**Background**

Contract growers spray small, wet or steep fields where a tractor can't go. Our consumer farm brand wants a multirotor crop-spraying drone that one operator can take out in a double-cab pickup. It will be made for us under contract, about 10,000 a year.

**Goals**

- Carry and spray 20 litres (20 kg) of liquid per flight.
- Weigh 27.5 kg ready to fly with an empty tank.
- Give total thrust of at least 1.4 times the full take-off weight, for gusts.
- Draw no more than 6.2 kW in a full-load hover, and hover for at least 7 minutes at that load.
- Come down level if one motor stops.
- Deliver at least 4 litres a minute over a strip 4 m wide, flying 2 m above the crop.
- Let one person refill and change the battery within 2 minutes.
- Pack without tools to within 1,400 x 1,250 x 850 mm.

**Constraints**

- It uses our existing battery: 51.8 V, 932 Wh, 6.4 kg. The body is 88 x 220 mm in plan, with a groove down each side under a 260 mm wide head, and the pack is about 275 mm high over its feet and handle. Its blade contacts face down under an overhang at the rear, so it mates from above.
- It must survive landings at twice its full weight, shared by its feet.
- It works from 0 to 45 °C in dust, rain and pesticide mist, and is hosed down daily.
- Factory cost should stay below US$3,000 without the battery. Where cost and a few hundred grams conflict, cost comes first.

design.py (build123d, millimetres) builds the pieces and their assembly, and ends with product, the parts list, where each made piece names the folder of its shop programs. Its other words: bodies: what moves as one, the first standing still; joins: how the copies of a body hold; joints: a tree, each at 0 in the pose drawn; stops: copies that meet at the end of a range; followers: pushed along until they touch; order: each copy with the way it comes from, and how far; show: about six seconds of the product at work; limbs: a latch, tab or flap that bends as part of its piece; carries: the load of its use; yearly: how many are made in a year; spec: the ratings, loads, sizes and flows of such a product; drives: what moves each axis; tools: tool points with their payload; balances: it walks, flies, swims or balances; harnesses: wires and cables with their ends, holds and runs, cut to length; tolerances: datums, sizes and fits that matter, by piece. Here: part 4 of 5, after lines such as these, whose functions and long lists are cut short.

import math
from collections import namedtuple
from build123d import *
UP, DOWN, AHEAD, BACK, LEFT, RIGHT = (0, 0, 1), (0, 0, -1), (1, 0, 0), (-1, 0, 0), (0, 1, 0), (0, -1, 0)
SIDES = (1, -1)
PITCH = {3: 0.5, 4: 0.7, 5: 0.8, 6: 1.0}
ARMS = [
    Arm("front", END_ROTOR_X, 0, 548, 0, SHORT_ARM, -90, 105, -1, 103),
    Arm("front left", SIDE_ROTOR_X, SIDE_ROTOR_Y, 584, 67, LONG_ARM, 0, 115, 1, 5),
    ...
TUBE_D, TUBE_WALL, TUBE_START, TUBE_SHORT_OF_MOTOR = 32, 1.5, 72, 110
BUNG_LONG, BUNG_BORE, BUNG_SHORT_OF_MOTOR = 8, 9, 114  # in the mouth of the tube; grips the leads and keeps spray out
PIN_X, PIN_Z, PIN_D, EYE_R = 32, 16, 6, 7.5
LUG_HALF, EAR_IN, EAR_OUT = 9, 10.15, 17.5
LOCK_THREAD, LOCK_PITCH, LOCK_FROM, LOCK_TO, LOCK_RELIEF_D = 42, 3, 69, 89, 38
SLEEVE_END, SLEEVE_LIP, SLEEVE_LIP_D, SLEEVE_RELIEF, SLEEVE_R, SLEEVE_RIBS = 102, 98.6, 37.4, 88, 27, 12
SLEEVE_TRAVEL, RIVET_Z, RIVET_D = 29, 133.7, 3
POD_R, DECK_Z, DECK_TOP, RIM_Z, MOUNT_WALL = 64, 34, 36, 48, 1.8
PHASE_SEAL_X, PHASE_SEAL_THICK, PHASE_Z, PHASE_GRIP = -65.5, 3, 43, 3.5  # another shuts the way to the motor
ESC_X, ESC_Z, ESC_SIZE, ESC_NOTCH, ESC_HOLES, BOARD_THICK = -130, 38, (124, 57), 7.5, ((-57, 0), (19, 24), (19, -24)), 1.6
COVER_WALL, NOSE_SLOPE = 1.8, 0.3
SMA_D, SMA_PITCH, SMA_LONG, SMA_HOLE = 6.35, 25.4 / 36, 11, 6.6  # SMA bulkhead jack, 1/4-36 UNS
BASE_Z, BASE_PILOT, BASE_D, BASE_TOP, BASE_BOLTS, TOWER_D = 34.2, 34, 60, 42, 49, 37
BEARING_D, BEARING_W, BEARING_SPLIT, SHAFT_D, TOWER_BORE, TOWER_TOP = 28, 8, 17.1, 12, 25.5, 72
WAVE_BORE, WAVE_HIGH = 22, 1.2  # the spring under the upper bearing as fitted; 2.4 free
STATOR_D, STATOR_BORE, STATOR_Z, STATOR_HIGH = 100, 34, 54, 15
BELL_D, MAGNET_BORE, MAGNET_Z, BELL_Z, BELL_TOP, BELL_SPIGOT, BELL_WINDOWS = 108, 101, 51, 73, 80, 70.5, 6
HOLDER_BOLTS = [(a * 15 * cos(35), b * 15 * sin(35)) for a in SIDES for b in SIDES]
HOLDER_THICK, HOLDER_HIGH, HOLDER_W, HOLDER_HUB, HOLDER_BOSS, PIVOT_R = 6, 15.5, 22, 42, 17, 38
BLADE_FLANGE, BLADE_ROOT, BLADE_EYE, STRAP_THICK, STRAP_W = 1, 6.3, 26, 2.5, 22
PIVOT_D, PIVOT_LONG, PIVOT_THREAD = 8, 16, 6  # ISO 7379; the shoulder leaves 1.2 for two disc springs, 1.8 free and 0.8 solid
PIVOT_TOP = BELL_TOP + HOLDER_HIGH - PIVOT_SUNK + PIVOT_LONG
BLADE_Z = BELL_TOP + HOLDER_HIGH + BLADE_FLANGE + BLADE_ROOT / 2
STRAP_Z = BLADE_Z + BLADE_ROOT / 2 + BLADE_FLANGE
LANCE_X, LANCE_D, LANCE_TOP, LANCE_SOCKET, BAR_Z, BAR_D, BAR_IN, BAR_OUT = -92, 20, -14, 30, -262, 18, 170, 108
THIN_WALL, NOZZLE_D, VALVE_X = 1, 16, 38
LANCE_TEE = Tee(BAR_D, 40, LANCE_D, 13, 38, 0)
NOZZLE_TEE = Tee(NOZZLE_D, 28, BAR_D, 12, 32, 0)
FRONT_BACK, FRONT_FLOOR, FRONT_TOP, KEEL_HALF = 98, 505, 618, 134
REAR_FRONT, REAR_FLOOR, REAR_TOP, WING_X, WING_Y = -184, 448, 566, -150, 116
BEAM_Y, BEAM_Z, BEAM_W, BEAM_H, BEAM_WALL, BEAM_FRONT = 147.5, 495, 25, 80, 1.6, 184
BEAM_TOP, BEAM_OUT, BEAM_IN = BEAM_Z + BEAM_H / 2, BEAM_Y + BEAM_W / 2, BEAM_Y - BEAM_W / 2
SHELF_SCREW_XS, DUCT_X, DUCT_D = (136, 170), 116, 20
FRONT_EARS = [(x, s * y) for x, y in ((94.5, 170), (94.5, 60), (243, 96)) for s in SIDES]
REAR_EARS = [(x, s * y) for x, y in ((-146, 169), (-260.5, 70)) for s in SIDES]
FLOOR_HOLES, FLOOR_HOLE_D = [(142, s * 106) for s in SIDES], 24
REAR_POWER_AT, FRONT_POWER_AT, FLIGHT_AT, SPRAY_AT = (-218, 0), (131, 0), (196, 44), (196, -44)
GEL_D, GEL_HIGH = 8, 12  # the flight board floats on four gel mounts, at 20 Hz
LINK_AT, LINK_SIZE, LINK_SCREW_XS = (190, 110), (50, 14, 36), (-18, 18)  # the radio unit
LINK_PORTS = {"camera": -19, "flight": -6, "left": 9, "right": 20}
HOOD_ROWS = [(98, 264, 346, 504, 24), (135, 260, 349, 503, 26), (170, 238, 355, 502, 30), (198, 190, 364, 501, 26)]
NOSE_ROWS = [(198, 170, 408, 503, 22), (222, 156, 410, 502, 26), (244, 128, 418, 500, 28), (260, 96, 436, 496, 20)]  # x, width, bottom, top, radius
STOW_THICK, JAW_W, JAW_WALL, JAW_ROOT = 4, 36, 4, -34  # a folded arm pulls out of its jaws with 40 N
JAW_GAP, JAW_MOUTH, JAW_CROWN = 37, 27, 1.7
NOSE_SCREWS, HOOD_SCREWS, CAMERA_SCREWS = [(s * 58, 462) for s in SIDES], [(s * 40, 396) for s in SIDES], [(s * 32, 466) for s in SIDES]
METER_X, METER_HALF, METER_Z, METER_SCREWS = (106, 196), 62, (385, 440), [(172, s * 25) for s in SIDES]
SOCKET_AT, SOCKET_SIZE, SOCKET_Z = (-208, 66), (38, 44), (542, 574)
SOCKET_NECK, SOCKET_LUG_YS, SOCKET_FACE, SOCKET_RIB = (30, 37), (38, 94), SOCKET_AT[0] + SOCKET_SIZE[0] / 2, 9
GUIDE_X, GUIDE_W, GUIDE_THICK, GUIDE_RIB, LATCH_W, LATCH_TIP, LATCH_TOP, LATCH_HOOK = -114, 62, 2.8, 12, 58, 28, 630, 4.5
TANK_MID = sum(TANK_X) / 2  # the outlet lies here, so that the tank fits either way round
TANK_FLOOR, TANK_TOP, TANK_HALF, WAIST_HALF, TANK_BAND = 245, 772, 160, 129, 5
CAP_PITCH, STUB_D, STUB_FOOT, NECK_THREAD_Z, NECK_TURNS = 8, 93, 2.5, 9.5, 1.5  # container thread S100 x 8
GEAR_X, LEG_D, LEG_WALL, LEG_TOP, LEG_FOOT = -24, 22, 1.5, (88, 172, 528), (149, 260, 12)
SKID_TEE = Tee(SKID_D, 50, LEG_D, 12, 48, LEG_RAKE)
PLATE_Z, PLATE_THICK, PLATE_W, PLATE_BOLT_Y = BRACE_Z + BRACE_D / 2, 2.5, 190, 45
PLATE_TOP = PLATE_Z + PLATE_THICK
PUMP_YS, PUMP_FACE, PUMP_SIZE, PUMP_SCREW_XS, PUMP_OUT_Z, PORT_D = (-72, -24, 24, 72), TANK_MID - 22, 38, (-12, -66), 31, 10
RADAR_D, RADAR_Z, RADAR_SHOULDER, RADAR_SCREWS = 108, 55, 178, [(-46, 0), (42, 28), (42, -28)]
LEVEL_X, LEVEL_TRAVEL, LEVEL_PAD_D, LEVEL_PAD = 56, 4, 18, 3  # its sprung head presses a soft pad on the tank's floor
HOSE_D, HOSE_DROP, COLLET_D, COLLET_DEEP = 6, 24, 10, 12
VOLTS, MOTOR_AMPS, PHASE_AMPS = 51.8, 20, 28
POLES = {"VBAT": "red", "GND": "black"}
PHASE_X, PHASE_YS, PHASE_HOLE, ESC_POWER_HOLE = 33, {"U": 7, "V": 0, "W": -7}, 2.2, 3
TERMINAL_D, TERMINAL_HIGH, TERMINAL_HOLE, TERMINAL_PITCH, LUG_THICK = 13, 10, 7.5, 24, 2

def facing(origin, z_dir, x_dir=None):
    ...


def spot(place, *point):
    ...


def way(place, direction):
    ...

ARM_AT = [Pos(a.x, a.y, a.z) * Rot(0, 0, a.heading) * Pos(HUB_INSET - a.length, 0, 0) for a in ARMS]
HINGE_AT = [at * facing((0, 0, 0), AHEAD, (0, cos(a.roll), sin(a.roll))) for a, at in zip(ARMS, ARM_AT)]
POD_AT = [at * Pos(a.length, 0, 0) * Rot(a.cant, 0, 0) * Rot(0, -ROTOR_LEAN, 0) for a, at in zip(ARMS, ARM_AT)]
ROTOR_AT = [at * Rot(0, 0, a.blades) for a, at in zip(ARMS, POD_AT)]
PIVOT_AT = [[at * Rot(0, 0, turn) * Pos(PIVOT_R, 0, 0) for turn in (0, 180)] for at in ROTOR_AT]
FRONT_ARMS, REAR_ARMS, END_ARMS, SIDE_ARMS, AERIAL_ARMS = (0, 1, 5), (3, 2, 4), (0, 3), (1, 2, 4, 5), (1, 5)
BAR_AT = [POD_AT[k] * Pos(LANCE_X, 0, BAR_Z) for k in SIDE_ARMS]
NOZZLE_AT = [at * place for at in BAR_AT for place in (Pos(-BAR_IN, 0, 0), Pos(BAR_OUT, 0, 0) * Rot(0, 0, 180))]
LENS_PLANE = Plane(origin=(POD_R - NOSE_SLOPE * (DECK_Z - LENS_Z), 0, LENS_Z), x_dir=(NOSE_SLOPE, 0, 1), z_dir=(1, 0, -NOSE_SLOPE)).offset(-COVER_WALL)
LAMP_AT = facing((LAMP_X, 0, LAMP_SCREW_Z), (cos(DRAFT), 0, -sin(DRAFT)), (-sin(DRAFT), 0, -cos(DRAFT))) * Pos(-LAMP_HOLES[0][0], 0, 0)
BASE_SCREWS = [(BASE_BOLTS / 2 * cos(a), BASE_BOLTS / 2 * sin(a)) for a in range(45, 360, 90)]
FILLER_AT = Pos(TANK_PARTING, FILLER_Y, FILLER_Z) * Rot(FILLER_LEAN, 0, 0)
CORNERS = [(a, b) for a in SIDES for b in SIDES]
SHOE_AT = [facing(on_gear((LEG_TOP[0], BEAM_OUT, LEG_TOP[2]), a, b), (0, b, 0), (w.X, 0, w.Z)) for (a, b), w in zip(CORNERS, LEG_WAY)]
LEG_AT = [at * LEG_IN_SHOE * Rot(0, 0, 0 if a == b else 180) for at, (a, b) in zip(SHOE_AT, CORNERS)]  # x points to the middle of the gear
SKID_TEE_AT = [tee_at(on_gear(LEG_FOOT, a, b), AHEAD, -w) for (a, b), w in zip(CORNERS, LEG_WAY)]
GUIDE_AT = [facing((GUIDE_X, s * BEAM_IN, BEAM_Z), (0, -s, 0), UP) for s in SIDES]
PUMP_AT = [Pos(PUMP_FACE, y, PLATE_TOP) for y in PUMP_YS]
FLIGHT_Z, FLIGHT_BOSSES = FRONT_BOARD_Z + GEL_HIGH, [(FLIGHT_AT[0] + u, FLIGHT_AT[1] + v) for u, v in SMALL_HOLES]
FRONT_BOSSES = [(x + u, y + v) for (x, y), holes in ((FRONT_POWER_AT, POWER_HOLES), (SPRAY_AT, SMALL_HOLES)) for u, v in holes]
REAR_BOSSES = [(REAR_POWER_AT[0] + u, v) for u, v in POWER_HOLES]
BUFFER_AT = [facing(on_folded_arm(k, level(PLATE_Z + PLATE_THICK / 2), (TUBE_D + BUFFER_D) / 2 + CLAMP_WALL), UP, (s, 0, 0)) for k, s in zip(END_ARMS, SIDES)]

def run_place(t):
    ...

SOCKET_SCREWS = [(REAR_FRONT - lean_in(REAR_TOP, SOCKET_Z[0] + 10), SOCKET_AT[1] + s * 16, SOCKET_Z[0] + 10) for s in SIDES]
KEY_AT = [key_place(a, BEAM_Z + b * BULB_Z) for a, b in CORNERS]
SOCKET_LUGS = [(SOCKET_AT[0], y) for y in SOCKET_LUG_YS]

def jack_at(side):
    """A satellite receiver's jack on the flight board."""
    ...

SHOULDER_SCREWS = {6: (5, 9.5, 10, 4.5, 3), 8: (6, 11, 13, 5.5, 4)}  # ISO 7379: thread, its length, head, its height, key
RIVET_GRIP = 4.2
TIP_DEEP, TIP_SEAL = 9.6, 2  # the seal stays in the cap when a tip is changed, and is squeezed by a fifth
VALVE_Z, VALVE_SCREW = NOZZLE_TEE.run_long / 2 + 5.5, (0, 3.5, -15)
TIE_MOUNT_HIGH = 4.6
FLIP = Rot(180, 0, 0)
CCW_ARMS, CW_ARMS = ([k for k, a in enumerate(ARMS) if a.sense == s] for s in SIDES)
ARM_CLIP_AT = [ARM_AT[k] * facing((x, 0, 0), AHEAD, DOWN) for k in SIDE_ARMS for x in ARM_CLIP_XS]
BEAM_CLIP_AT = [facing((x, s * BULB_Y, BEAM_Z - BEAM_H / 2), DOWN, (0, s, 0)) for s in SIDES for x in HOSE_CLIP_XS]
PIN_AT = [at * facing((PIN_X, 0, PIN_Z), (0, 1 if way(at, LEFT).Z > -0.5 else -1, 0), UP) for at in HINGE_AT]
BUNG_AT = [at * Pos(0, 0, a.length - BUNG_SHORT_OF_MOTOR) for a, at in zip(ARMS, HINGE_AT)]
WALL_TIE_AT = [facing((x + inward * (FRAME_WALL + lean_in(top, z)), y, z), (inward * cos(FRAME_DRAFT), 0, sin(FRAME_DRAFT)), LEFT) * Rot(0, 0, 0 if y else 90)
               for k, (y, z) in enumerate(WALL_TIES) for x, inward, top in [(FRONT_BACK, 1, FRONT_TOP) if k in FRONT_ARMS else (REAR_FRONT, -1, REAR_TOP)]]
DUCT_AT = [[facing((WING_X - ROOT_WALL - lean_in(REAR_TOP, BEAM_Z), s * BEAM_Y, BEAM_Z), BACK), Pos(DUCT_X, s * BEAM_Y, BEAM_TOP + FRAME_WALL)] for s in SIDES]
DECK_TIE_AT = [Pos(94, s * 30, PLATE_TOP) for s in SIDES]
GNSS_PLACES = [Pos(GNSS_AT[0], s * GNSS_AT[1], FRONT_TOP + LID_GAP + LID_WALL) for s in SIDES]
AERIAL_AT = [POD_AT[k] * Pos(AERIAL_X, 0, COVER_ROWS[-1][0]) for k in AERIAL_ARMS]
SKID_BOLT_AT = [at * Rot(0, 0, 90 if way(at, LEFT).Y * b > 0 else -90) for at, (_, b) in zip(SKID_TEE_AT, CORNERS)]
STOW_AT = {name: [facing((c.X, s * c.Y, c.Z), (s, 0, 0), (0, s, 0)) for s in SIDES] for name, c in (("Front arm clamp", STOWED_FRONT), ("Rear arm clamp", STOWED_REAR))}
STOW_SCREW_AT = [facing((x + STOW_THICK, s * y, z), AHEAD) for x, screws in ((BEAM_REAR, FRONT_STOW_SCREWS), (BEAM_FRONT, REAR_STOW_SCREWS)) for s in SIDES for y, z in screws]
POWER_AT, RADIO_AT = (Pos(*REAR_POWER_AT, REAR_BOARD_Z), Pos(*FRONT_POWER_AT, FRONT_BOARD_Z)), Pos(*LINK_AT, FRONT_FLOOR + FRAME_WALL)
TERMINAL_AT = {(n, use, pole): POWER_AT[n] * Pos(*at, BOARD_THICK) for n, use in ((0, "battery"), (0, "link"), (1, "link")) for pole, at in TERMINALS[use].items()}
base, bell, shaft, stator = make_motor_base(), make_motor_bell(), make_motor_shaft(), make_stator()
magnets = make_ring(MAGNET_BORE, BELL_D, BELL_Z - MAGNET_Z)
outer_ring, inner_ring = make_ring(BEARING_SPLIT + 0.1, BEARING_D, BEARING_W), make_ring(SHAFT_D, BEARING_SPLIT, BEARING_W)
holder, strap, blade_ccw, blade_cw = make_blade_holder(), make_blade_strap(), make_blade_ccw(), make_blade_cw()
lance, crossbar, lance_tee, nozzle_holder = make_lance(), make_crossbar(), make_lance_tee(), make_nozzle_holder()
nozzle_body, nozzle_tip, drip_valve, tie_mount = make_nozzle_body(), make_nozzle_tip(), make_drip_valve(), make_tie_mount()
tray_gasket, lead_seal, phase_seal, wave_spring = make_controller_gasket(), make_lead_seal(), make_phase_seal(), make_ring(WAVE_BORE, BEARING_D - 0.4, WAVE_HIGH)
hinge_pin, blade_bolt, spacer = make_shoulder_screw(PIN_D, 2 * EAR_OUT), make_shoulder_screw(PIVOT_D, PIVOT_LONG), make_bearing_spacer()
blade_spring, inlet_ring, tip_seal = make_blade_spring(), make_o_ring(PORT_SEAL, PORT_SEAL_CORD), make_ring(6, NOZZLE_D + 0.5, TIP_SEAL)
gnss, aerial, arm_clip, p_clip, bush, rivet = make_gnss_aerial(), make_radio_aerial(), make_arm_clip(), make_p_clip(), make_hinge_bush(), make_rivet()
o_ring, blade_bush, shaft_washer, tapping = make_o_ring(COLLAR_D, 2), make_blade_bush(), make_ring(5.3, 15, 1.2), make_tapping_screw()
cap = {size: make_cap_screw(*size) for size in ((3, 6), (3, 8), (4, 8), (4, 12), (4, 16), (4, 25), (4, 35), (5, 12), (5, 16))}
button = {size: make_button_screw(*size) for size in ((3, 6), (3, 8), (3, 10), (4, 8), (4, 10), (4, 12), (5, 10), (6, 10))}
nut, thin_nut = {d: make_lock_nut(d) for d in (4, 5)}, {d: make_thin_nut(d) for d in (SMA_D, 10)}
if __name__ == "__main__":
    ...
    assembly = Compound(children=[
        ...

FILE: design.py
        *[at * Pos(0, 0, COVER_WALL) * thin_nut[SMA_D] for at in AERIAL_AT],  # Radio aerial nut
        *[at * base for at in POD_AT],  # Motor base
        *[at * Pos(x, y, DECK_Z) * FLIP * cap[4, 8] for at in POD_AT for x, y in BASE_SCREWS],  # Motor screw
        *[at * stator for at in POD_AT],  # Stator
        *[at * Pos(0, 0, z) * outer_ring for at in POD_AT for z in (BASE_Z, TOWER_TOP - BEARING_W)],  # Bearing outer ring
        *[at * Pos(0, 0, z) * inner_ring for at in POD_AT for z in (BASE_Z, TOWER_TOP - BEARING_W)],  # Bearing inner ring
        *[at * Pos(0, 0, BASE_Z + BEARING_W) * spacer for at in POD_AT],  # Bearing spacer
        *[at * Pos(0, 0, TOWER_TOP - BEARING_W - WAVE_HIGH) * wave_spring for at in POD_AT],  # Wave spring
        *[at * Pos(0, 0, MAGNET_Z) * magnets for at in ROTOR_AT],  # Magnet ring
        *[at * bell for at in ROTOR_AT],  # Motor bell
        *[at * shaft for at in ROTOR_AT],  # Motor shaft
        *[at * Pos(0, 0, BASE_Z - 1.2) * shaft_washer for at in ROTOR_AT],  # Shaft washer
        *[at * Pos(0, 0, BASE_Z - 1.2) * FLIP * button[5, 10] for at in ROTOR_AT],  # Shaft screw
        *[at * Pos(0, 0, BELL_TOP) * holder for at in ROTOR_AT],  # Blade holder
        *[at * Pos(x, y, BELL_TOP + HOLDER_THICK) * cap[4, 12] for at in ROTOR_AT for x, y in HOLDER_BOLTS],  # Holder screw
        *[at * Pos(0, 0, BLADE_Z) * blade_ccw for k in CCW_ARMS for at in PIVOT_AT[k]],  # Blade CCW
        *[at * Pos(0, 0, BLADE_Z) * blade_cw for k in CW_ARMS for at in PIVOT_AT[k]],  # Blade CW
        *[at * facing((0, 0, BLADE_Z + s * BLADE_ROOT / 2), (0, 0, s)) * blade_bush for pair in PIVOT_AT for at in pair for s in SIDES],  # Blade bush
        *[at * Pos(0, 0, STRAP_Z) * strap for at in ROTOR_AT],  # Blade strap
        *[at * Pos(0, 0, STRAP_Z + STRAP_THICK) * blade_spring for pair in PIVOT_AT for at in pair],  # Blade spring
        *[at * Pos(0, 0, PIVOT_TOP) * blade_bolt for pair in PIVOT_AT for at in pair],  # Blade bolt
        *[at * Pos(0, 0, LANCE_TEE.seat) * lance for at in BAR_AT],  # Lance
        *[at * lance_tee for at in BAR_AT],  # Lance tee
        *[at * facing((NOZZLE_TEE.seat - BAR_IN, 0, 0), AHEAD) * crossbar for at in BAR_AT],  # Crossbar
        *[at * Pos(VALVE_X, 0, 0) * drip_valve for at in BAR_AT],  # Anti-drip valve
        *[at * Pos(VALVE_X, 0, 0) * facing(VALVE_SCREW, LEFT) * tapping for at in BAR_AT],  # Valve screw
        *[at * facing((0, 0, 0), AHEAD, UP) * nozzle_holder for at in NOZZLE_AT],  # Nozzle holder
        *[at * nozzle_body for at in NOZZLE_AT],  # Nozzle body
        *[at * nozzle_tip for at in NOZZLE_AT],  # Nozzle tip
        *[at * Pos(0, 0, -NOZZLE_TEE.run_long / 2 - TIP_DEEP) * tip_seal for at in NOZZLE_AT],  # Tip seal
        *[at * arm_clip for at in ARM_CLIP_AT],  # Arm clip
        *[at * p_clip for at in BEAM_CLIP_AT],  # Beam clip
        *[at * Pos(0, 0, 1.6) * button[3, 6] for at in BEAM_CLIP_AT],  # Clip screw
    ])


# ---------------------------------------------------------------- product

def one(name, k):
    return f"{name}-{k + 1}"


def some(name, count, k=0):
    """The k-th set of so many copies."""
    return [one(name, k * count + i) for i in range(count)]


def tapped(d, places, along, long):
    return [{"male": False, "d": d, "pitch": PITCH[d], "from": at, "to": tuple(Vector(at) + Vector(along) * long)} for at in places]


def thread(male, d, pitch, z0, z1, place=Location()):
    return [{"male": male, "d": d, "pitch": pitch, "from": spot(place, 0, 0, z0), "to": spot(place, 0, 0, z1)}]


CAST, WROUGHT, FORGED, NYLON = "aluminium A380", "aluminium 6061-T6", "aluminium 7075-T6", "PA6-GF30"
PAINT, TUBE_PAINT, PLASTIC = "#35363b paint", "#2a2b30 paint", "#2f3035 plastic"
MADE = [
    (CAST, PAINT, ["Front frame", "Rear frame", "Arm root", "Arm knuckle", "Motor mount", "Clamp cap", "Lance cap", "Controller lid", "Motor base", "Motor bell"]),
    (WROUGHT, TUBE_PAINT, ["Short arm tube", "Front arm tube", "Rear arm tube", "Leg", "Skid", "Brace", "Lance", "Crossbar", "Blade strap"]),
    (FORGED, TUBE_PAINT, ["Blade holder"]),
    ("aluminium 6063-T6", TUBE_PAINT, ["Left beam", "Right beam"]),
    ("aluminium 5052-H32", TUBE_PAINT, ["Pump plate"]),
    ("stainless steel 420", "stainless steel", ["Motor shaft"]),
    (WROUGHT, "aluminium", ["Bearing spacer"]),
    (NYLON, PLASTIC, ["Lock sleeve", "Blade CCW", "Blade CW", "Lance tee", "Nozzle holder", "Skid tee", "Brace tee", "Leg socket"]),
    ("acetal (POM)", PLASTIC, ["Battery guide", "Plain guide", "Front arm clamp", "Rear arm clamp"]),
    ("PC-ABS", PLASTIC, ["Pod cover", "Front lid", "Rear lid", "Spray hood"]),
    ("ASA", "#9c1f30 plastic", ["Nose shell"]),
    ("HDPE", "#dedac8 plastic", ["Tank"]),
    ("PP", PLASTIC, ["Manifold"]),
    ("rubber EPDM", "black rubber", ["Skid pad", "Lead seal", "Phase seal"]),
    ("foam", "black rubber", ["Cap gasket", "Controller gasket", "Front gasket", "Rear gasket"]),  # closed-cell EPDM
    ("silicone", "grey rubber", ["Thermal pad"]),  # ceramic-filled, 6 W/mK
    ("silicone", "grey rubber", ["Coupling pad"]),
    ("FR4", "green", ["Controller board", "Lamp board", "Power board", "Flight board", "Spray board"]),
]
# Screws in tapped metal take threadlocker, which the joins leave out
STANDARD = {
    "ISO4762 M3x6": ["Board screw"], "ISO4762 M3x8": ["Controller lid screw", "Cover screw"], "ISO4762 M4x8": ["Motor screw"], "ISO4762 M4x12": ["Holder screw"],
    "ISO4762 M4x16": ["Clamp screw"], "ISO4762 M4x25": ["Plate bolt", "Skid bolt"], "ISO4762 M4x35": ["Leg bolt", "Tee bolt"], "ISO4762 M5x12": ["Shelf screw", "Root screw"],
    "ISO4762 M5x16": ["Beam screw"],
    "ISO7380 M3x6": ["Controller screw", "Lamp screw", "Clip screw"], "ISO7380 M3x8": ["Camera screw", "Sensor screw", "Radio screw"], "ISO7380 M3x10": ["Front lid screw", "Rear lid screw"],
    "ISO7380 M4x8": ["Hood screw", "Pump screw"], "ISO7380 M4x10": ["Guide screw", "Arm clamp screw", "Meter screw", "Radar screw"], "ISO7380 M4x12": ["Socket screw"], "ISO7380 M6x10": ["Terminal screw"],
    "ISO7380 M5x10": ["Leg socket screw", "Shaft screw"], "TAPPING 2.9x9.5": ["Nose screw", "Manifold screw", "Valve screw"],
    "ISO10511 M4": ["Leg nut", "Tee nut", "Plate nut", "Skid nut"], "ISO7040 M5": ["Hinge nut"], "ORING 8x1.5": ["Inlet O-ring"],
    "ISO4035 M10": ["Satellite aerial nut"], "ORING 37x2": ["Sleeve O-ring"], "ORING 15x2": ["Outlet O-ring"],
    f"RIVET {RIVET_D}x{RIVET_GRIP}": ["Tube rivet"], "BEARING 6001": ["Bearing outer ring", "Bearing inner ring"],
}
MOTOR = "frameless brushless outrunner motor, 100 x 15 stator, 75 rpm/V, 51.8 V 2400 W"
PUMP = "diaphragm pump with brushless motor and driver, 51.8 V 25 W, 1.5 L/min at 4 bar"
RADAR = "rotating 24 GHz radar with its motor, IP67, 12 V 12 W"
LEVEL = "ultrasonic tank level sensor with a spring-loaded head, 8 N, 12 V 0.3 W"


def bought(name, grams, material, finish=PLASTIC, **more):
    return {"bought": name, "grams": grams, "material": material, "finish": finish, **more}


def shoulder_screw(d, long, grams):
    size, threaded = SHOULDER_SCREWS[d][:2]
    return bought(f"shoulder screw ISO 7379 {d} x {long:g}", grams, "stainless steel 304", "stainless steel", threads=thread(True, size, PITCH[size], -long, -long - threaded))


pieces = {name: {"folder": name.lower().replace(" ", "_"), "material": material, "finish": finish} for material, finish, names in MADE for name in names}
pieces |= {name: {"bought": size} | ({"finish": "stainless steel"} if size.startswith(("ISO", "TAPPING")) else {}) for size, names in STANDARD.items() for name in names}
pieces |= {
    "Hinge pin": shoulder_screw(PIN_D, 2 * EAR_OUT, 12),
    "Blade bolt": shoulder_screw(PIVOT_D, PIVOT_LONG, 12),
    "Blade spring": bought("pair of disc springs DIN 2093 C 16 in series, 140 N as fitted", 1, "stainless steel 301", "stainless steel"),
    "Blade bush": bought("flanged plain bush 8 x 10 x 4, PTFE-lined bronze", 1.5, "phosphor bronze", "bronze"),
    "Wave spring": bought("wave spring washer for a 28 mm bearing bore, 60 N as fitted", 0.6, "spring steel", "blackened steel"),
    "Front lens": {"folder": "lamp_lens", "material": "PC", "finish": "#e0303c plastic"},
    "Rear lens": {"folder": "lamp_lens", "material": "PC", "finish": "#5d6168 plastic"},
    "Stator": bought(MOTOR, 350, "copper", "copper"),
    "Magnet ring": bought(MOTOR, 130, "steel", PAINT),
    "Pump": bought(PUMP, 200, "PP", threads=tapped(4, [(x, 0, 0) for x in PUMP_SCREW_XS], UP, 7)),
    "Pump rotor": bought(PUMP, 45, "aluminium", PAINT),
    "Radar": bought(RADAR, 560, "PC", "#1f2023 plastic", threads=tapped(4, [(x, y, PLATE_Z) for x, y in RADAR_SCREWS], DOWN, 10)),
    "Radar antenna": bought(RADAR, 180, "PC"),
    "Battery": bought("lithium polymer battery pack 14S 51.8 V 18 Ah 932 Wh, with switch, protection, fuse and thermistor", 6400, "PC", "#85847e plastic"),
    "Battery socket": bought("blind-mate blade connector for the battery, contacts floating 1.5 mm each way, 60 V 200 A", 70, "PBT-GF30",
                             threads=tapped(4, [(SOCKET_FACE, y, z) for _, y, z in SOCKET_SCREWS], BACK, 9) + tapped(3, [(x, y, REAR_TOP) for x, y in SOCKET_LUGS], DOWN, 7)),
    "Power terminal": bought("solder-on screw terminal M6, 200 A", 10, "brass", "tin", threads=thread(False, 6, 1, TERMINAL_HIGH, 0.5)),
    "Gel mount": bought("silicone gel vibration mount 8 x 12, M3 stud and nut, 0.15 N/mm", 2, "silicone", "grey rubber",
                        threads=thread(True, 3, 0.5, 0, -4) + thread(False, 3, 0.5, GEL_HIGH, GEL_HIGH - 5.4)),
    "Radio unit": bought("2.4 GHz video and control link, 20 Mbit/s, with a current-limited Ethernet camera port, 12 V 5 W", 45, "aluminium", PAINT,
                         threads=tapped(3, [(x, 0, 0) for x in LINK_SCREW_XS], UP, 7)),
    "Flow meter": bought("four-channel electromagnetic flow meter with purge valves, 12 V 4 W", 420, "PP",
                         threads=tapped(4, [(x, y, FRONT_FLOOR) for x, y in METER_SCREWS], DOWN, 10) + tapped(4, [(METER_X[1], y, z) for y, z in HOOD_SCREWS], BACK, 10)),
    "Camera": bought("forward camera with single-pair Ethernet and two spotlights, IP67, 12 V 8 W", 110, "PC", threads=tapped(3, [(NOSE_ROWS[0][0], y, z) for y, z in CAMERA_SCREWS], AHEAD, 8)),
    "Level sensor": bought(LEVEL, 18, "PC", threads=tapped(3, [(s * 7, 0, 0) for s in SIDES], UP, 8)),
    "Level sensor head": bought(LEVEL, 9, "PC"),
    "Satellite aerial": bought("active helical RTK antenna with M10 stud", 45, "ASA", threads=thread(True, 10, 1.5, 0, -10)),
    "Radio aerial": bought("2.4 GHz rod antenna with an SMA bulkhead jack", 10, "ASA", threads=thread(True, SMA_D, SMA_PITCH, 0, SMA_LONG)),
    "Radio aerial nut": bought("SMA panel nut 1/4-36 UNS", 0.4, "brass", "brass", threads=thread(False, SMA_D, SMA_PITCH, 0, 2)),
    "Nozzle body": bought("spray nozzle body with a push-in fitting for 6 x 4 hose", 12, "acetal (POM)", threads=thread(True, NOZZLE_D, 1.5, -NOZZLE_TEE.run_long / 2 + 3, -NOZZLE_TEE.run_long / 2 - 8)),
    "Nozzle tip": bought("flat-fan spray tip 110-015 in its winged cap", 8, "acetal (POM)", threads=thread(False, NOZZLE_D, 1.5, -NOZZLE_TEE.run_long / 2, -NOZZLE_TEE.run_long / 2 - TIP_DEEP)),
    "Tip seal": bought("flat seal 6 x 16.5 x 2", 0.4, "rubber EPDM", "black rubber"),
    "Anti-drip valve": bought("anti-drip check valve tee with bleed and a clamp for an 18 mm boom", 28, "acetal (POM)", "#4a423c plastic"),
    "Outlet valve": bought("weld-in tank outlet with strainer and flush self-closing socket", 30, "HDPE"),
    "Tank cap": bought("container screw cap S100 x 8", 60, "PP"),
    "Cap vent": bought("push-in tank breather 8 mm", 1, "rubber EPDM", "black rubber"),
    "Gallery plug": bought("sealing plug 13 mm", 2, "PP"),
    "Hinge bush": bought("flanged plain bush 6 x 8 x 8, PTFE-lined bronze", 2, "phosphor bronze", "bronze"),
    "Shaft washer": bought("large washer ISO 7093 size 5", 1.5, "stainless steel 304", "stainless steel"),
    "Grommet": bought("slit membrane grommet for a 24 mm hole and two 4 mm cables", 2, "rubber EPDM", "black rubber"),
    "Pump grommet": bought("slit membrane grommet for a 24 mm hole, a 9.5 mm bundle and a 4 mm cable", 2, "rubber EPDM", "black rubber"),
    "Arm grommet": bought("slit membrane grommet for a 28 mm hole in a 6 to 7 mm wall", 3, "rubber EPDM", "black rubber"),
    "Bus bung": bought("slit cable bung for a 20 mm hole and a 4 mm cable", 2, "rubber EPDM", "black rubber"),
    "Power bung": bought("slit cable bung for a 20 mm hole and a 15 mm bundle", 2, "rubber EPDM", "black rubber"),
    "Key plug": bought("blanking plug for a 7 mm hole", 0.3, "rubber EPDM", "black rubber"),
    "Tube bung": bought("slit cable bung for a 29 mm bore", 5, "rubber EPDM", "black rubber"),
    "Tie mount": bought("self-adhesive cable tie mount 19 x 19", 0.6, "PA6"),
    "Arm buffer": bought("push-on edge buffer, 16 mm bulb, 36 long", 7, "rubber EPDM", "black rubber"),
    "Arm clip": bought("hose clip for 32 mm tube and 6 mm hose", 2, "PA6", flexible=True),
    "Beam clip": bought("P-clip 6 mm", 1, "PA6"),
}
pieces["Arm knuckle"]["threads"] = thread(True, LOCK_THREAD, LOCK_PITCH, LOCK_FROM, LOCK_TO)
pieces["Lock sleeve"]["threads"] = thread(False, LOCK_THREAD, LOCK_PITCH, LOCK_FROM, SLEEVE_RELIEF)

bodies = {"frame": [], "tank": ["Tank-1", "Outlet valve-1", "Outlet O-ring-1"], "cap": ["Tank cap-1", "Cap gasket-1", "Cap vent-1"], "battery": ["Battery-1"], "radar antenna": ["Radar antenna-1"],
          "sensor head": ["Level sensor head-1", "Coupling pad-1"]}
joins = [["Outlet valve-1", "Tank-1", "weld"], ["Cap gasket-1", "Tank cap-1", "press"], ["Coupling pad-1", "Level sensor head-1", "press"],
         *([copy, "Pump plate-1", "glue"] for copy in some("Arm buffer", 2)), *([one("Power terminal", i), one("Power board", n), "solder"] for i, (n, _, _) in enumerate(TERMINAL_AT)),
         *([plug, "Manifold-1", "weld"] for plug in some("Gallery plug", 2))]
joins += [[one("Tie mount", n), on, "glue"] for n, on in enumerate([*("Front frame-1" if k in FRONT_ARMS else "Rear frame-1" for k in range(len(ARMS))), "Pump plate-1", "Pump plate-1"])]
DUCT_BUNGS = ("Bus bung", "Power bung")
joins += [[one(name, n), on, "press"] for name in DUCT_BUNGS for n, on in enumerate(("Rear frame-1", "Front frame-1"))]
joins += [[plug, "Rear frame-1", "press"] for plug in some("Key plug", len(KEY_AT))]
LATCH_OPEN, JAW_OPEN = 4, 3.6
limbs = [{"name": "latch", "of": "Battery guide-1", "box": [[BEAM_H / 2 + 8, -LATCH_W, -1], [LATCH_TOP - BEAM_Z + 1, LATCH_W, 10]],
          "at": spot(GUIDE_AT[1], BEAM_H / 2 + 8, 0, GUIDE_THICK / 2), "axis": way(GUIDE_AT[1], LEFT), "range": [0, LATCH_OPEN]}]
followers = [{"joint": "sensor head", "between": ["Coupling pad-1", "Tank-1"], "toward": 1}]
joints = [
    {"name": "tank lift", "type": "slide", "on": "frame", "moves": "tank", "at": [TANK_MID, 0, BEAM_TOP], "axis": UP, "range": [0, 420], "comes_out": True},
    {"name": "cap turn", "type": "screw", "on": "tank", "moves": "cap", "at": FILLER_AT.position, "axis": way(FILLER_AT, UP), "pitch": CAP_PITCH, "range": [0, 900], "comes_out": True},
    {"name": "battery lift", "type": "slide", "on": "frame", "moves": "battery", "at": [GUIDE_X, 0, BEAM_Z], "axis": UP, "range": [0, 310], "comes_out": True,
     "after": {"latch": LATCH_OPEN}, "holds_by": "hand"},  # it falls back to its seat, where the latch keeps it
    {"name": "sensor head", "type": "slide", "on": "frame", "moves": "sensor head", "at": [LEVEL_X, 0, PLATE_TOP + 30], "axis": UP, "range": [-LEVEL_TRAVEL, LEVEL_TRAVEL]},
    {"name": "radar scan", "type": "hinge", "on": "frame", "moves": "radar antenna", "at": [GEAR_X, 0, RADAR_SHOULDER - 12], "axis": UP},
]
stops = [{"joint": "tank lift", "at": 0, "between": ["Tank-1", "Left beam-1"]}, {"joint": "battery lift", "at": 0, "between": ["Battery-1", "Battery guide-1"]}]
drives = [{"joint": "radar scan", "by": ["Radar-1", "Radar antenna-1"], "rated": 0.02, "peak": 0.05, "speed": 5400}]
for k, at in enumerate(PUMP_AT):
    name = f"pump {k + 1}"
    bodies[name] = [one("Pump rotor", k)]
    joints.append({"name": name, "type": "hinge", "on": "frame", "moves": name, "at": spot(at, -60, 0, PUMP_SIZE / 2), "axis": AHEAD})
    drives.append({"joint": name, "by": [one("Pump", k), one("Pump rotor", k)], "rated": 0.06, "peak": 0.12, "speed": 18000})
for k, (a, b) in enumerate(CORNERS):
    skid_name = one("Skid", SIDES.index(b))
    joins += [[one("Leg", k), one("Skid tee", k), "glue"], [one("Skid pad", k), skid_name, "press"],
              [one("Brace", SIDES.index(a)), one("Brace tee", k), "glue"]]


def arm_tube(k):
    return next(one(name, ks.index(k)) for name, ks in (("Short arm tube", END_ARMS), ("Front arm tube", FRONT_ARMS[1:]), ("Rear arm tube", REAR_ARMS[1:])) if k in ks)


def arm_lens(k):
    return one("Front lens", FRONT_ARMS.index(k)) if k in FRONT_ARMS else one("Rear lens", REAR_ARMS.index(k))


def arm_blades(k):
    return some("Blade CCW", 2, CCW_ARMS.index(k)) if k in CCW_ARMS else some("Blade CW", 2, CW_ARMS.index(k))


SLEEVE_OPEN, BLADE_FOLD, BLADES_ASIDE, BLADE_SWING = SLEEVE_TRAVEL / LOCK_PITCH * 360, 88, 50, (-134, 142)
ON_ARM = {"Arm knuckle": 1, "Hinge bush": 2, "Tube rivet": 2, "Tube bung": 1, "Motor mount": 1, "Clamp screw": 4, "Thermal pad": 2, "Controller board": 1,
          "Controller screw": len(ESC_HOLES), "Controller lid": 1, "Controller lid screw": 4, "Lamp board": 1, "Lamp screw": 2, "Pod cover": 1, "Cover screw": 2, "Motor base": 1,
          "Motor screw": 4, "Stator": 1, "Bearing outer ring": 2, "Wave spring": 1, "Lead seal": 1, "Phase seal": 1, "Controller gasket": 1}
ON_LANCE = {"Lance cap": 1, "Lance": 1, "Lance tee": 1, "Crossbar": 1, "Anti-drip valve": 1, "Valve screw": 1, "Nozzle holder": 2, "Nozzle body": 2, "Nozzle tip": 2,
            "Tip seal": 2, "Arm clip": 2}
ON_ROTOR = {"Bearing inner ring": 2, "Magnet ring": 1, "Motor bell": 1, "Motor shaft": 1, "Shaft washer": 1, "Shaft screw": 1, "Blade holder": 1, "Holder screw": 4,
            "Bearing spacer": 1, "Blade strap": 1, "Blade spring": 2, "Blade bolt": 2}


def sets(counts, k):
    return [copy for name, count in counts.items() for copy in some(name, count, k)]


def before_folding(k):
    """The sleeve is run back and the blades laid inboard; a front side arm waits until the rear one is folded."""
    a = ARMS[k]
    aside = math.copysign(BLADES_ASIDE, a.y) if k in REAR_ARMS[1:] else 0
    moves = {f"{a.name} sleeve": SLEEVE_OPEN, f"{a.name} rotor": 90 - aside - a.blades, f"{a.name} blade 1": BLADE_FOLD, f"{a.name} blade 2": -BLADE_FOLD}
    if k in FRONT_ARMS[1:]:
        rear = REAR_ARMS[FRONT_ARMS.index(k)]
        moves = before_folding(rear) | {f"{ARMS[rear].name} fold": ARMS[rear].fold} | moves
    return moves


for k, a in enumerate(ARMS):
    arm, sleeve, rotor, fold = (f"{a.name} {part}" for part in ("arm", "sleeve", "rotor", "fold"))
    knuckle, hinge = one("Arm knuckle", k), HINGE_AT[k]
    bodies |= {arm: [*sets(ON_ARM, k), arm_tube(k), arm_lens(k)], sleeve: [one("Lock sleeve", k), one("Sleeve O-ring", k)], rotor: sets(ON_ROTOR, k)}
    joins += [[arm_tube(k), knuckle, "glue"], *([b, knuckle, "press"] for b in some("Hinge bush", 2, k)),
              *([copy, one(on, k), "glue"] for copy, on in zip(some("Thermal pad", 2, k), ("Motor mount", "Controller lid"))),
              *([one(seal, k), one("Motor mount", k), "glue"] for seal in ("Lead seal", "Phase seal")),
              [one("Tube bung", k), arm_tube(k), "press"], [arm_lens(k), one("Pod cover", k), "glue"], [one("Stator", k), one("Motor base", k), "glue"], [one("Magnet ring", k), one("Motor bell", k), "glue"],
              [one("Motor shaft", k), one("Motor bell", k), "press"], [one("Bearing outer ring", 2 * k), one("Motor base", k), "press"],
              *([b, one("Motor shaft", k), "press"] for b in some("Bearing inner ring", 2, k))]
    if k in SIDE_ARMS:
        n = SIDE_ARMS.index(k)
        bodies[arm] += sets(ON_LANCE, n)
        joins += [[one("Lance", n), one("Lance cap", n), "glue"], [one("Lance", n), one("Lance tee", n), "glue"], [one("Crossbar", n), one("Lance tee", n), "glue"],
                  [one("Anti-drip valve", n), one("Crossbar", n), "clamp"], *([h, one("Crossbar", n), "glue"] for h in some("Nozzle holder", 2, n)),
                  *([c, arm_tube(k), "clamp"] for c in some("Arm clip", 2, n)), *([one("Tip seal", i), one("Nozzle tip", i), "press"] for i in (2 * n, 2 * n + 1))]
    else:
        bodies[arm].append(one("Clamp cap", END_ARMS.index(k)))
    if k in AERIAL_ARMS:
        bodies[arm] += sets({"Radio aerial": 1, "Radio aerial nut": 1}, AERIAL_ARMS.index(k))
    blades = [f"{a.name} blade {i}" for i in (1, 2)]
    joints += [
        {"name": fold, "type": "hinge", "on": "frame", "moves": arm, "at": spot(hinge, PIN_X, 0, PIN_Z), "axis": way(hinge, LEFT), "range": [0, a.fold],
         "after": before_folding(k), "holds_by": [one("Lock sleeve", k), one("Arm root", k)]},
        {"name": sleeve, "type": "screw", "on": arm, "moves": sleeve, "at": spot(hinge, 0, 0, LOCK_FROM), "axis": way(hinge, UP), "pitch": LOCK_PITCH, "range": [0, SLEEVE_OPEN]},
        {"name": rotor, "type": "hinge", "on": arm, "moves": rotor, "at": spot(POD_AT[k], 0, 0, STATOR_Z), "axis": way(POD_AT[k], UP)},
    ]
    for i, (name, copy) in enumerate(zip(blades, arm_blades(k))):
        bushes = some("Blade bush", 2, 2 * k + i)
        bodies[name] = [copy, *bushes]
        joins += [[b, copy, "press"] for b in bushes]
        joints.append({"name": name, "type": "hinge", "on": rotor, "moves": name, "at": spot(PIVOT_AT[k][i], 0, 0, BLADE_Z), "axis": way(POD_AT[k], UP),
                       "range": sorted(a.sense * end for end in BLADE_SWING), "holds_by": [one("Blade strap", k), bushes[0]]})
    stops += [{"joint": fold, "at": 0, "between": [knuckle, one("Arm root", k)]}, {"joint": sleeve, "at": 0, "between": [one("Lock sleeve", k), one("Arm root", k)]}]
    drives.append({"joint": rotor, "by": [one("Stator", k), one("Magnet ring", k)], "rated": 4.5, "peak": 6.5, "speed": 18600})
for (name, places), arms in zip(STOW_AT.items(), (FRONT_ARMS[1:], REAR_ARMS[1:])):
    for n, (k, at) in enumerate(zip(arms, places)):
        stops.append({"joint": f"{ARMS[k].name} fold", "at": ARMS[k].fold, "between": [arm_tube(k), one(name, n)]})
        for s, side in zip(SIDES, ("upper", "lower")):
            jaw, (y0, y1) = f"{ARMS[k].name} {side} jaw", sorted((s * JAW_WALL, s * TUBE_D))
            limbs.append({"name": jaw, "of": one(name, n), "box": [[JAW_ROOT + 1.5, y0, -JAW_W], [TUBE_D, y1, JAW_W]], "at": spot(at, JAW_ROOT + 1.5, s * (JAW_GAP + JAW_WALL) / 2, 0),
                          "axis": way(at, (0, 0, s)), "range": [0, JAW_OPEN]})
            followers.append({"joint": jaw, "between": [one(name, n), arm_tube(k)], "toward": -1})
stops += [{"joint": f"{ARMS[k].name} fold", "at": ARMS[k].fold, "between": [one("Clamp cap", n), one("Arm buffer", n)]} for n, k in enumerate(END_ARMS)]


def put(copies, direction=None, travel=40, place=Location()):
    step = {"put": [copies] if isinstance(copies, str) else copies}
    return step | {"from": way(place, direction), "travel": travel} if direction else step


def group(name, *steps):
    return {"group": name, "steps": list(steps)}


def lance_steps(n):
    at = BAR_AT[n]
    holders = some("Nozzle holder", 2, n)
    return group(f"lance {n + 1}", put(one("Lance cap", n)), put(one("Lance", n), DOWN, 40, at), put(one("Lance tee", n), DOWN, 40, at),
                 put(one("Crossbar", n), BACK, 130, at), put(one("Anti-drip valve", n), AHEAD, 90, at), put(one("Valve screw", n), LEFT, 25, at),
                 put(holders[0], BACK, 30, at), put(holders[1], AHEAD, 30, at),
                 put(some("Nozzle body", 2, n), UP, 45, at), *(put(f"@tip {i + 1}", DOWN, 15, at) for i in (2 * n, 2 * n + 1)))


def arm_steps(k):
    name, hinge, pod = ARMS[k].name, HINGE_AT[k], POD_AT[k]
    bearings, bushes, rivets = list(zip(some("Bearing outer ring", 2, k), some("Bearing inner ring", 2, k))), some("Hinge bush", 2, k), some("Tube rivet", 2, k)
    n = SIDE_ARMS.index(k) if k in SIDE_ARMS else None
    return [
        group(f"{name} bell", put(one("Motor bell", k)), put(one("Motor shaft", k), UP, 55, pod), put(one("Magnet ring", k), DOWN, 45, pod)),
        group(f"{name} motor", put(one("Motor base", k)), put(bearings[0], DOWN, 15, pod), put(one("Bearing spacer", k), UP, 35, pod), put(one("Wave spring", k), UP, 15, pod),
              put(bearings[1], UP, 15, pod), put(one("Stator", k), UP, 40, pod), put(f"@{name} bell", UP, 50, pod), put(one("Shaft washer", k), DOWN, 10, pod), put(one("Shaft screw", k), DOWN, 15, pod)),
        *([] if n is None else [lance_steps(n)]),
        group(f"{name} sleeve", put(one("Lock sleeve", k)), put(one("Sleeve O-ring", k), DOWN, 65, hinge)),
        group(f"{name} arm", put(one("Arm knuckle", k)), put(bushes[0], LEFT, 15, hinge), put(bushes[1], RIGHT, 15, hinge),
              put(f"@{name} sleeve", UP, 100, hinge), put(arm_tube(k), UP, 75, hinge), put(rivets[0], AHEAD, 15, hinge), put(rivets[1], BACK, 15, hinge),
              put(one("Motor mount", k), UP, 40, pod), put(f"@{name} motor", UP, 30, pod), put(some("Motor screw", 4, k), DOWN, 25, pod),
              put([one("Lead seal", k), one("Phase seal", k), one("Thermal pad", 2 * k)], UP, 20, pod), put(one("Controller board", k), UP, 20, pod),
              put(some("Controller screw", len(ESC_HOLES), k), UP, 20, pod), put(one("Lamp board", k), UP, 40, pod * LAMP_AT), put(some("Lamp screw", 2, k), UP, 40, pod * LAMP_AT),
              {"put": [one("Tube bung", k)], "path": [way(hinge, UP) * (BUNG_LONG + 2), way(pod, DOWN) * TUBE_D]},
              put(one("Clamp cap", END_ARMS.index(k)) if n is None else f"@lance {n + 1}", DOWN, 30, pod), put(some("Clamp screw", 4, k), DOWN, 30, pod)),
        put(f"@{name} arm", UP, 60, hinge), put(one("Hinge pin", k), UP, 50, PIN_AT[k]), put(one("Hinge nut", k), DOWN, 20, PIN_AT[k]),
        *([] if n is None else [put(some("Arm clip", 2, n), DOWN, 40)]),
    ]


def closing_steps(k):
    name, pod = ARMS[k].name, POD_AT[k]
    aerial_steps = [put(one(part, AERIAL_ARMS.index(k)), side, 70, pod) for part, side in (("Radio aerial", DOWN), ("Radio aerial nut", UP)) if k in AERIAL_ARMS]
    return [
        group(f"{name} heat sink", put(one("Controller lid", k)), put(one("Thermal pad", 2 * k + 1), DOWN, 10, pod)),
        put(one("Controller gasket", k), UP, 45, pod), put(f"@{name} heat sink", UP, 45, pod), put(some("Controller lid screw", 4, k), UP, 20, pod),
        group(f"{name} cover", put(one("Pod cover", k)), put(arm_lens(k), DOWN, 15, pod * Location(LENS_PLANE)), *aerial_steps),
        put(f"@{name} cover", DOWN, 70, pod), put(some("Cover screw", 2, k), DOWN, 30, pod),
        *(group(f"{name} blade {i + 1}", put(blade), *(put(b, side, 8, pod) for b, side in zip(some("Blade bush", 2, 2 * k + i), (UP, DOWN)))) for i, blade in enumerate(arm_blades(k))),
        put(one("Blade holder", k), UP, 20, pod), put(some("Holder screw", 4, k), UP, 25, pod), *(put(f"@{name} blade {i}", UP, 30, pod) for i in (1, 2)),
        put(one("Blade strap", k), UP, 15, pod), put(some("Blade spring", 2, k), UP, 10, pod), put(some("Blade bolt", 2, k), UP, 30, pod),
    ]


def bolt_steps(bolts, nuts, at):
    return [put(bolts, AHEAD, 40, at), put(nuts, BACK, 12, at)]


order = [
    put("Rear frame-1"), put(["Left beam-1", "Right beam-1"], AHEAD), put(some("Beam screw", 4), BACK, 20), put(some("Key plug", len(KEY_AT)), BACK, 10),
    put([copy for name in STOW_AT for copy in some(name, 2)], AHEAD, 10), put(some("Arm clamp screw", len(STOW_SCREW_AT)), AHEAD, 15),
    put("Front frame-1", UP, 60), put(some("Shelf screw", 4), UP, 100), put(["Grommet-1", "Pump grommet-1"], DOWN, 10),
    *(put(one("Arm grommet", k), UP, 15, at) for k, at in enumerate(HINGE_AT)),
    *(put(one(name, n), UP, 10, at) for name, places in zip(DUCT_BUNGS, DUCT_AT) for n, at in enumerate(places)),
    *(step for k, (guide, at) in enumerate(zip(("Plain guide-1", "Battery guide-1"), GUIDE_AT)) for step in (put(guide, UP, 30, at), put(some("Guide screw", 2, k), UP, 40, at))),
    *(step for k, at in enumerate(HINGE_AT) for step in (put(one("Arm root", k), UP, 30, at), put(some("Root screw", 4, k), UP, 75, at))),
    *(group(f"pump {k + 1}", put([one("Pump", k), one("Pump rotor", k)]), put(one("Inlet O-ring", k), AHEAD, 10)) for k in range(len(PUMP_YS))),

    group("pump deck", put("Pump plate-1"), put("Manifold-1", UP), put(some("Manifold screw", 2), DOWN), put("Gallery plug-1", LEFT), put("Gallery plug-2", RIGHT),
          *(put(one("Arm buffer", n), AHEAD, 10, at) for n, at in enumerate(BUFFER_AT)),
          put(["Level sensor-1", "Level sensor head-1"], UP), put("Coupling pad-1", UP), put(some("Sensor screw", 2), DOWN), *(put(f"@pump {k + 1}", BACK, 20) for k in range(len(PUMP_YS))),
          put(some("Pump screw", 8), DOWN), put(["Radar-1", "Radar antenna-1"], DOWN), put(some("Radar screw", len(RADAR_SCREWS)), UP, 50)),
    group("landing gear", put(some("Brace", 2)), *(put(one("Brace tee", k), (0, b, 0), 35) for k, (a, b) in enumerate(CORNERS)),
          put("@pump deck", UP, 160), put(some("Plate bolt", 4), UP), put(some("Plate nut", 4), DOWN),
          *(step for k, at in enumerate(LEG_AT) for step in (put(one("Leg", k), DOWN, 200, at), *bolt_steps(one("Tee bolt", k), one("Tee nut", k), at))),
          *(put(one("Skid tee", k), UP, 45, at) for k, at in enumerate(LEG_AT)),
          *(put(one("Skid", k), DOWN, 25, SKID_TEE_AT[k] * run_place(SKID_TEE)) for k in range(len(SIDES))),
          *(step for k, at in enumerate(SKID_BOLT_AT) for step in bolt_steps(one("Skid bolt", k), one("Skid nut", k), at)),
          *(put(one("Skid pad", k), (a, 0, 0), 75) for k, (a, b) in enumerate(CORNERS))),
    put("@landing gear", DOWN, 100),
    *(step for k, at in enumerate(SHOE_AT) for step in (put(one("Leg socket", k), UP, 60, at), put(some("Leg socket screw", 4, k), UP, 45, at),
                                                        *bolt_steps(some("Leg bolt", 2, k), some("Leg nut", 2, k), LEG_AT[k]))),
    put(some("Beam clip", len(BEAM_CLIP_AT)), DOWN, 15), put(some("Clip screw", len(BEAM_CLIP_AT)), DOWN, 15), put("Flow meter-1", DOWN, 60), put(some("Meter screw", 2), UP, 130),
    put("Radio unit-1", UP, 130), put(some("Radio screw", 2), DOWN, 15), put(some("Gel mount", len(FLIGHT_BOSSES)), UP, 130),
    *(group(f"power {n + 1}", put(one("Power board", n)), put([one("Power terminal", i) for i, key in enumerate(TERMINAL_AT) if key[0] == n], UP)) for n in range(len(POWER_AT))),
    put("@power 1", UP, 130), put("@power 2", UP, 130), put(["Flight board-1", "Spray board-1"], UP, 130), put(some("Board screw", len(REAR_BOSSES + FRONT_BOSSES + FLIGHT_BOSSES)), UP, 130),
    *(put(one("Tie mount", n), UP, 15, at) for n, at in enumerate(WALL_TIE_AT + DECK_TIE_AT)),
    put("Battery socket-1", UP, 40), put(some("Socket screw", 2), AHEAD, 20), put(some("Terminal screw", len(TERMINAL_AT)), UP, 130),
    *(group(f"tip {i + 1}", put(one("Nozzle tip", i)), put(one("Tip seal", i), UP, 12, at)) for i, at in enumerate(NOZZLE_AT)),
    *(step for k in range(len(ARMS)) for step in arm_steps(k)),
    group("nose", put("Spray hood-1"), put("Camera-1", AHEAD), put(some("Camera screw", 2), BACK, 110), put("Nose shell-1", AHEAD, 70), put(some("Nose screw", 2), BACK, 110)),
    put("@nose", AHEAD, 120), put(some("Hood screw", 2), AHEAD, 20),
    group("front cover", put("Front lid-1"), put(some("Satellite aerial", 2), UP, 20), put(some("Satellite aerial nut", 2), DOWN, 15)),
    put(["Front gasket-1", "Rear gasket-1"], UP), put("@front cover", UP), put(some("Front lid screw", len(FRONT_EARS)), UP, 15),
    put("Rear lid-1", UP), put(some("Rear lid screw", len(REAR_EARS + SOCKET_LUGS)), UP, 15),
    *(step for k in range(len(ARMS)) for step in closing_steps(k)),
    group("filler cap", put("Tank cap-1"), put("Cap gasket-1", DOWN, 25, FILLER_AT), put("Cap vent-1", UP, 10, FILLER_AT)),
    group("spray tank", put("Tank-1"), put("Outlet valve-1", DOWN, 45), put("Outlet O-ring-1", DOWN, 25),
          put("@filler cap", UP, 24, FILLER_AT) | {"lead": CAP_PITCH, "at": FILLER_AT.position}),
    put("@spray tank", UP, 480), put("Battery-1", UP, 420),
]


# 51.8 V, 3 A: front power board > 7 A fuse > spray board > a 2 A fuse and a PWM line for each pump.
# 51.8 V, 0.1 A: front power board > 1 A fuse > the flight board's own converter, with the 12 V rail as its reserve.
# 12 V, 2.5 A: the spray board's converter > a fuse each for flow meter, level sensor, radar and radio unit. The camera takes its supply from the radio unit and sends it its video.

MOTOR_BUS = [("GND", "black"), ("CANH", "yellow"), ("CANL", "green")]
BUS = [("+12V", "red"), *MOTOR_BUS]
HOSE, COAX = {"kind": "black PU hose 6x4", "d": HOSE_D}, {"kind": "coax", "d": 1.8}


def port(copy, number, **more):
    return {"board": copy, "ref": f"J{number}", "keyed": "length and label", **more}


def pads(copy, number, out):
    return {"board": copy, "ref": f"J{number}", "out": out}


def end(copy, by, at, out, place=Location(), **more):
    return {"on": copy, "by": by, "at": spot(place, *at), "out": way(place, out), **more}


def jack(side):
    return end("Flight board-1", "SMA", (*jack_at(side), BOARD_THICK + 8), UP, Pos(*FLIGHT_AT, FLIGHT_Z), keyed="length and label")


def radio_port(name):
    by, high = ("SMA", 6) if name in ("left", "right") else ("JST PH 4" if name == "flight" else "JST GH 4", 0)
    return end("Radio unit-1", by, (LINK_PORTS[name], 0, LINK_SIZE[2] + high), UP, RADIO_AT, row=AHEAD, keyed="length and label")


def lug(n, use, pole, out):
    key = (n, use, pole)
    return end(one("Power terminal", list(TERMINAL_AT).index(key)), "ring M6", (0, 0, TERMINAL_HIGH), out, TERMINAL_AT[key], row=UP)


def hold(kind, copy, place, along=UP):
    return {kind: copy, "at": place.position, "along": way(place, along)}


def cable(kind, a, b, cores, amps=0.1, **more):
    return {"kind": kind, "from": a, "to": b, "cores": [[net, str(n), str(n), colour, amps if colour in ("red", "black") else 0.05] for n, (net, colour) in enumerate(cores, 1)], **more}


def harness(name, after, ends, runs, holds=None, **conductors):
    return {"name": name, "after": after, "ends": ends, "holds": holds or {}, "runs": runs, **conductors}


def loose(a, b, cores, size, amps=0.05):
    return [[net, f"{a}.{n}", f"{b}.{n}", f"{size} silicone {colour}", amps if colour in ("red", "black") else 0.05] for n, (net, colour) in enumerate(cores, 1)]


# From the power plug and the bus plug to the fork, and from there across the fold to the bung
ARM_LEADS = [(56, 65, 548), (90, 95, 768), (65, 85, 756), (44, 70, 463), (65, 85, 756), (90, 95, 768)]


def arm_harnesses(k):
    a, root, pod, esc = ARMS[k], ARM_AT[k], POD_AT[k], one("Controller board", k)
    power, arms = ("Power board-2", FRONT_ARMS) if k in FRONT_ARMS else ("Power board-1", REAR_ARMS)
    n, (to_power, to_bus, to_bung) = arms.index(k), ARM_LEADS[k]
    bench, hung = some("Lamp screw", 2, k)[1], {"after": one("Hinge nut", k)}  # wired while the tube's clamp is open, and plugged in once the arm is hung
    ends = {"power": port(power, 3 + n, **hung), "bus": port(power, 6 + n, **hung)} | {name: pads(esc, i, way(pod, DOWN)) for i, name in enumerate((*POLES, "signal"), 1)}
    holds = {"fork": hold("tie", one("Tie mount", k), WALL_TIE_AT[k] * Pos(0, 0, TIE_MOUNT_HIGH + 4.8), AHEAD) | hung,
             "bung": hold("by", one("Tube bung", k), BUNG_AT[k]) | {"after": one("Tube bung", k)}}
    slack = [(REAR_POWER_AT[0] + 4, math.copysign(WING_Y, a.y), a.z + 20)] if k in REAR_ARMS[1:] else []
    if k in END_ARMS:
        slack = [spot(WALL_TIE_AT[k], 0, 0, 34) + Vector(UP) * 26]
    runs = [["power", to_power, "fork"], ["bus", to_bus, "fork"], {"via": ["fork", to_bung, *slack, spot(root, 0, 0, 0), spot(root, LOCK_FROM, 0, 0), "bung"], "cover": "braid"},
            *(["bung", 48, pole] for pole in POLES), ["bung", 55, "signal"]]
    cables = [cable("3x0.08 twisted-pair cable", "bus", "signal", MOTOR_BUS)]
    if k in AERIAL_ARMS:
        i = AERIAL_ARMS.index(k)
        ends |= {"radio": radio_port(("left", "right")[i]) | hung, "aerial": end(one("Radio aerial", i), "SMA", (0, 0, SMA_LONG), UP, AERIAL_AT[i])}
        runs += [["radio", (200, 240)[i], (150, math.copysign(20, a.y), FRONT_TOP - 24), "fork"], ["bung", 150, spot(pod, -60, 0, 3), spot(pod, -20, 8, 12), "aerial"]]
        cables.append(COAX | {"from": "radio", "to": "aerial"})
    return [
        harness(f"{a.name} arm", bench, ends, runs, holds, cables=cables,
                wires=[[pole, f"power.{pin}", f"{pole}.1", f"AWG12 silicone {colour}", MOTOR_AMPS] for pin, (pole, colour) in zip((2, 1), POLES.items())]),
        *(harness(f"{a.name} phase {phase}", bench, {"pad": pads(esc, i, way(pod, AHEAD)), "motor": end(one("Stator", k), "lead", (-46, y, PHASE_Z), BACK, pod)},
                  [["pad", 52, spot(pod, PHASE_SEAL_X, y, PHASE_Z), "motor"]], wires=[[phase, "pad.1", "motor.1", "AWG14 silicone black", PHASE_AMPS]])
          for i, (phase, y) in enumerate(PHASE_YS.items(), 5)),
        harness(f"{a.name} lamp", bench, {"controller": pads(esc, 4, way(pod, DOWN)), "lamp": port(one("Lamp board", k), 1)},
                [["controller", 125, spot(pod, -40, 0, 10), "lamp"]], cables=[cable("2x0.08 cable", "controller", "lamp", [("VLAMP>+12V", "red"), ("LAMP", "black")], 0.05)]),
    ]


def through_beam(side, rear, within, front):
    """The runs and the holds of a link, from the free lengths of its ends and of its middle."""
    n = SIDES.index(side)
    holds = {name: hold("by", one(DUCT_BUNGS[n], k), DUCT_AT[n][k] * Pos(0, 0, -2)) for k, name in enumerate(("rear bung", "front bung"))}
    return [*([name, long, (REAR_POWER_AT[0] + 6, side * 120, BEAM_Z - 10), "rear bung"] for name, long in rear.items()),
            ["rear bung", within, (DUCT_X - 50, side * BEAM_Y, BEAM_Z - 10), "front bung"],
            *(["front bung", long, (DUCT_X + 6, side * 120, BEAM_TOP + 36), name] for name, long in front.items())], holds


BOARDS_IN = "Socket screw-2"
harnesses = [
    *(harness(f"battery {pole}", BOARDS_IN, {"socket": end("Battery socket-1", "lead", (SOCKET_AT[0] + 13, SOCKET_AT[1] - s * 12, SOCKET_Z[0]), DOWN), "lug": lug(0, "battery", pole, AHEAD)},
              [["socket", 86, "lug"]], wires=[[pole, "socket.1", "lug.1", f"25 mm2 silicone {colour}", 6 * MOTOR_AMPS]]) for s, (pole, colour) in zip(SIDES, POLES.items())),
    harness("power link", BOARDS_IN, {f"{name} {pole}": lug(n, "link", pole, RIGHT) for n, name in enumerate(("rear", "front")) for pole in POLES},
            *through_beam(-1, {"rear VBAT": 125, "rear GND": 125}, 310, {"front VBAT": 120, "front GND": 110}),
            wires=[[pole, f"rear {pole}.1", f"front {pole}.1", f"16 mm2 silicone {colour}", 3 * MOTOR_AMPS + 3] for pole, colour in POLES.items()]),
    harness("bus link", BOARDS_IN, {"rear": port("Power board-1", 9), "front": port("Power board-2", 9)},
            *through_beam(1, {"rear": 165}, 310, {"front": 155}),
            cables=[cable("3x0.14 screened cable", "rear", "front", MOTOR_BUS)]),
    harness("motor bus", BOARDS_IN, {"flight": port("Flight board-1", 2), "power": port("Power board-2", 10)}, [{"via": ["flight", 55, "power"], "cover": "twisted"}],
            wires=loose("flight", "power", [("VFLIGHT", "red"), ("GND", "black"), ("MCANH>CANH", "yellow"), ("MCANL>CANL", "green")], "AWG26")),
    harness("spray supply", BOARDS_IN, {"power": port("Power board-2", 11), "spray": port("Spray board-1", 1)}, [["power", 50, "spray"]],
            wires=loose("power", "spray", [("GND", "black"), ("VSPRAY>VBAT", "red")], "AWG18", 3)),
    harness("flight supply", BOARDS_IN, {"spray": port("Spray board-1", 2), "flight": port("Flight board-1", 1)}, [["spray", 55, "flight"]],
            wires=loose("spray", "flight", BUS, "AWG22", 2.1)),
    harness("radio", BOARDS_IN, {"flight": port("Flight board-1", 4), "radio": radio_port("flight")}, [{"via": ["flight", 55, "radio"], "cover": "twisted"}],
            wires=loose("flight", "radio", [("VRADIO", "red"), ("GND", "black"), ("LINK_TX", "white"), ("LINK_RX", "blue")], "AWG26", 1.1)),
    *(h for k in range(len(ARMS)) for h in arm_harnesses(k)),
    *(harness(f"satellite aerial {n + 1}", BOARDS_IN, {"board": jack(SIDES[n]), "aerial": end(one("Satellite aerial", n), "SMA", (0, 0, -10), DOWN, at)},
              [["board", long, "aerial"]], cables=[COAX | {"from": "board", "to": "aerial"}]) for n, (at, long) in enumerate(zip(GNSS_PLACES, (142, 217)))),
]


def down_through_floor(side, dx):
    x, y = FLOOR_HOLES[0][0] + dx, side * FLOOR_HOLES[0][1]
    return [(x + 22, y - side * 8, FRONT_FLOOR + 46), (x, y, FRONT_FLOOR + 10), (x, y, FRONT_FLOOR - 20)]


def down_to_deck(side):
    x = FLOOR_HOLES[0][0]
    return [(x, side * 84, METER_Z[0]), (x - 4, side * 70, HOOD_ROWS[0][2] - 10), (x - 6, side * 38, TANK_FLOOR)]


def deck_tie(n, d):
    return hold("tie", one("Tie mount", len(ARMS) + n), DECK_TIE_AT[n] * Pos(0, 0, TIE_MOUNT_HIGH + d / 2), AHEAD)


PUMPS, PUMP_LEAD, SIGNAL_CABLE = range(len(PUMP_YS)), (0, 12, PUMP_OUT_Z - 3), "4x0.14 twisted-pair cable"
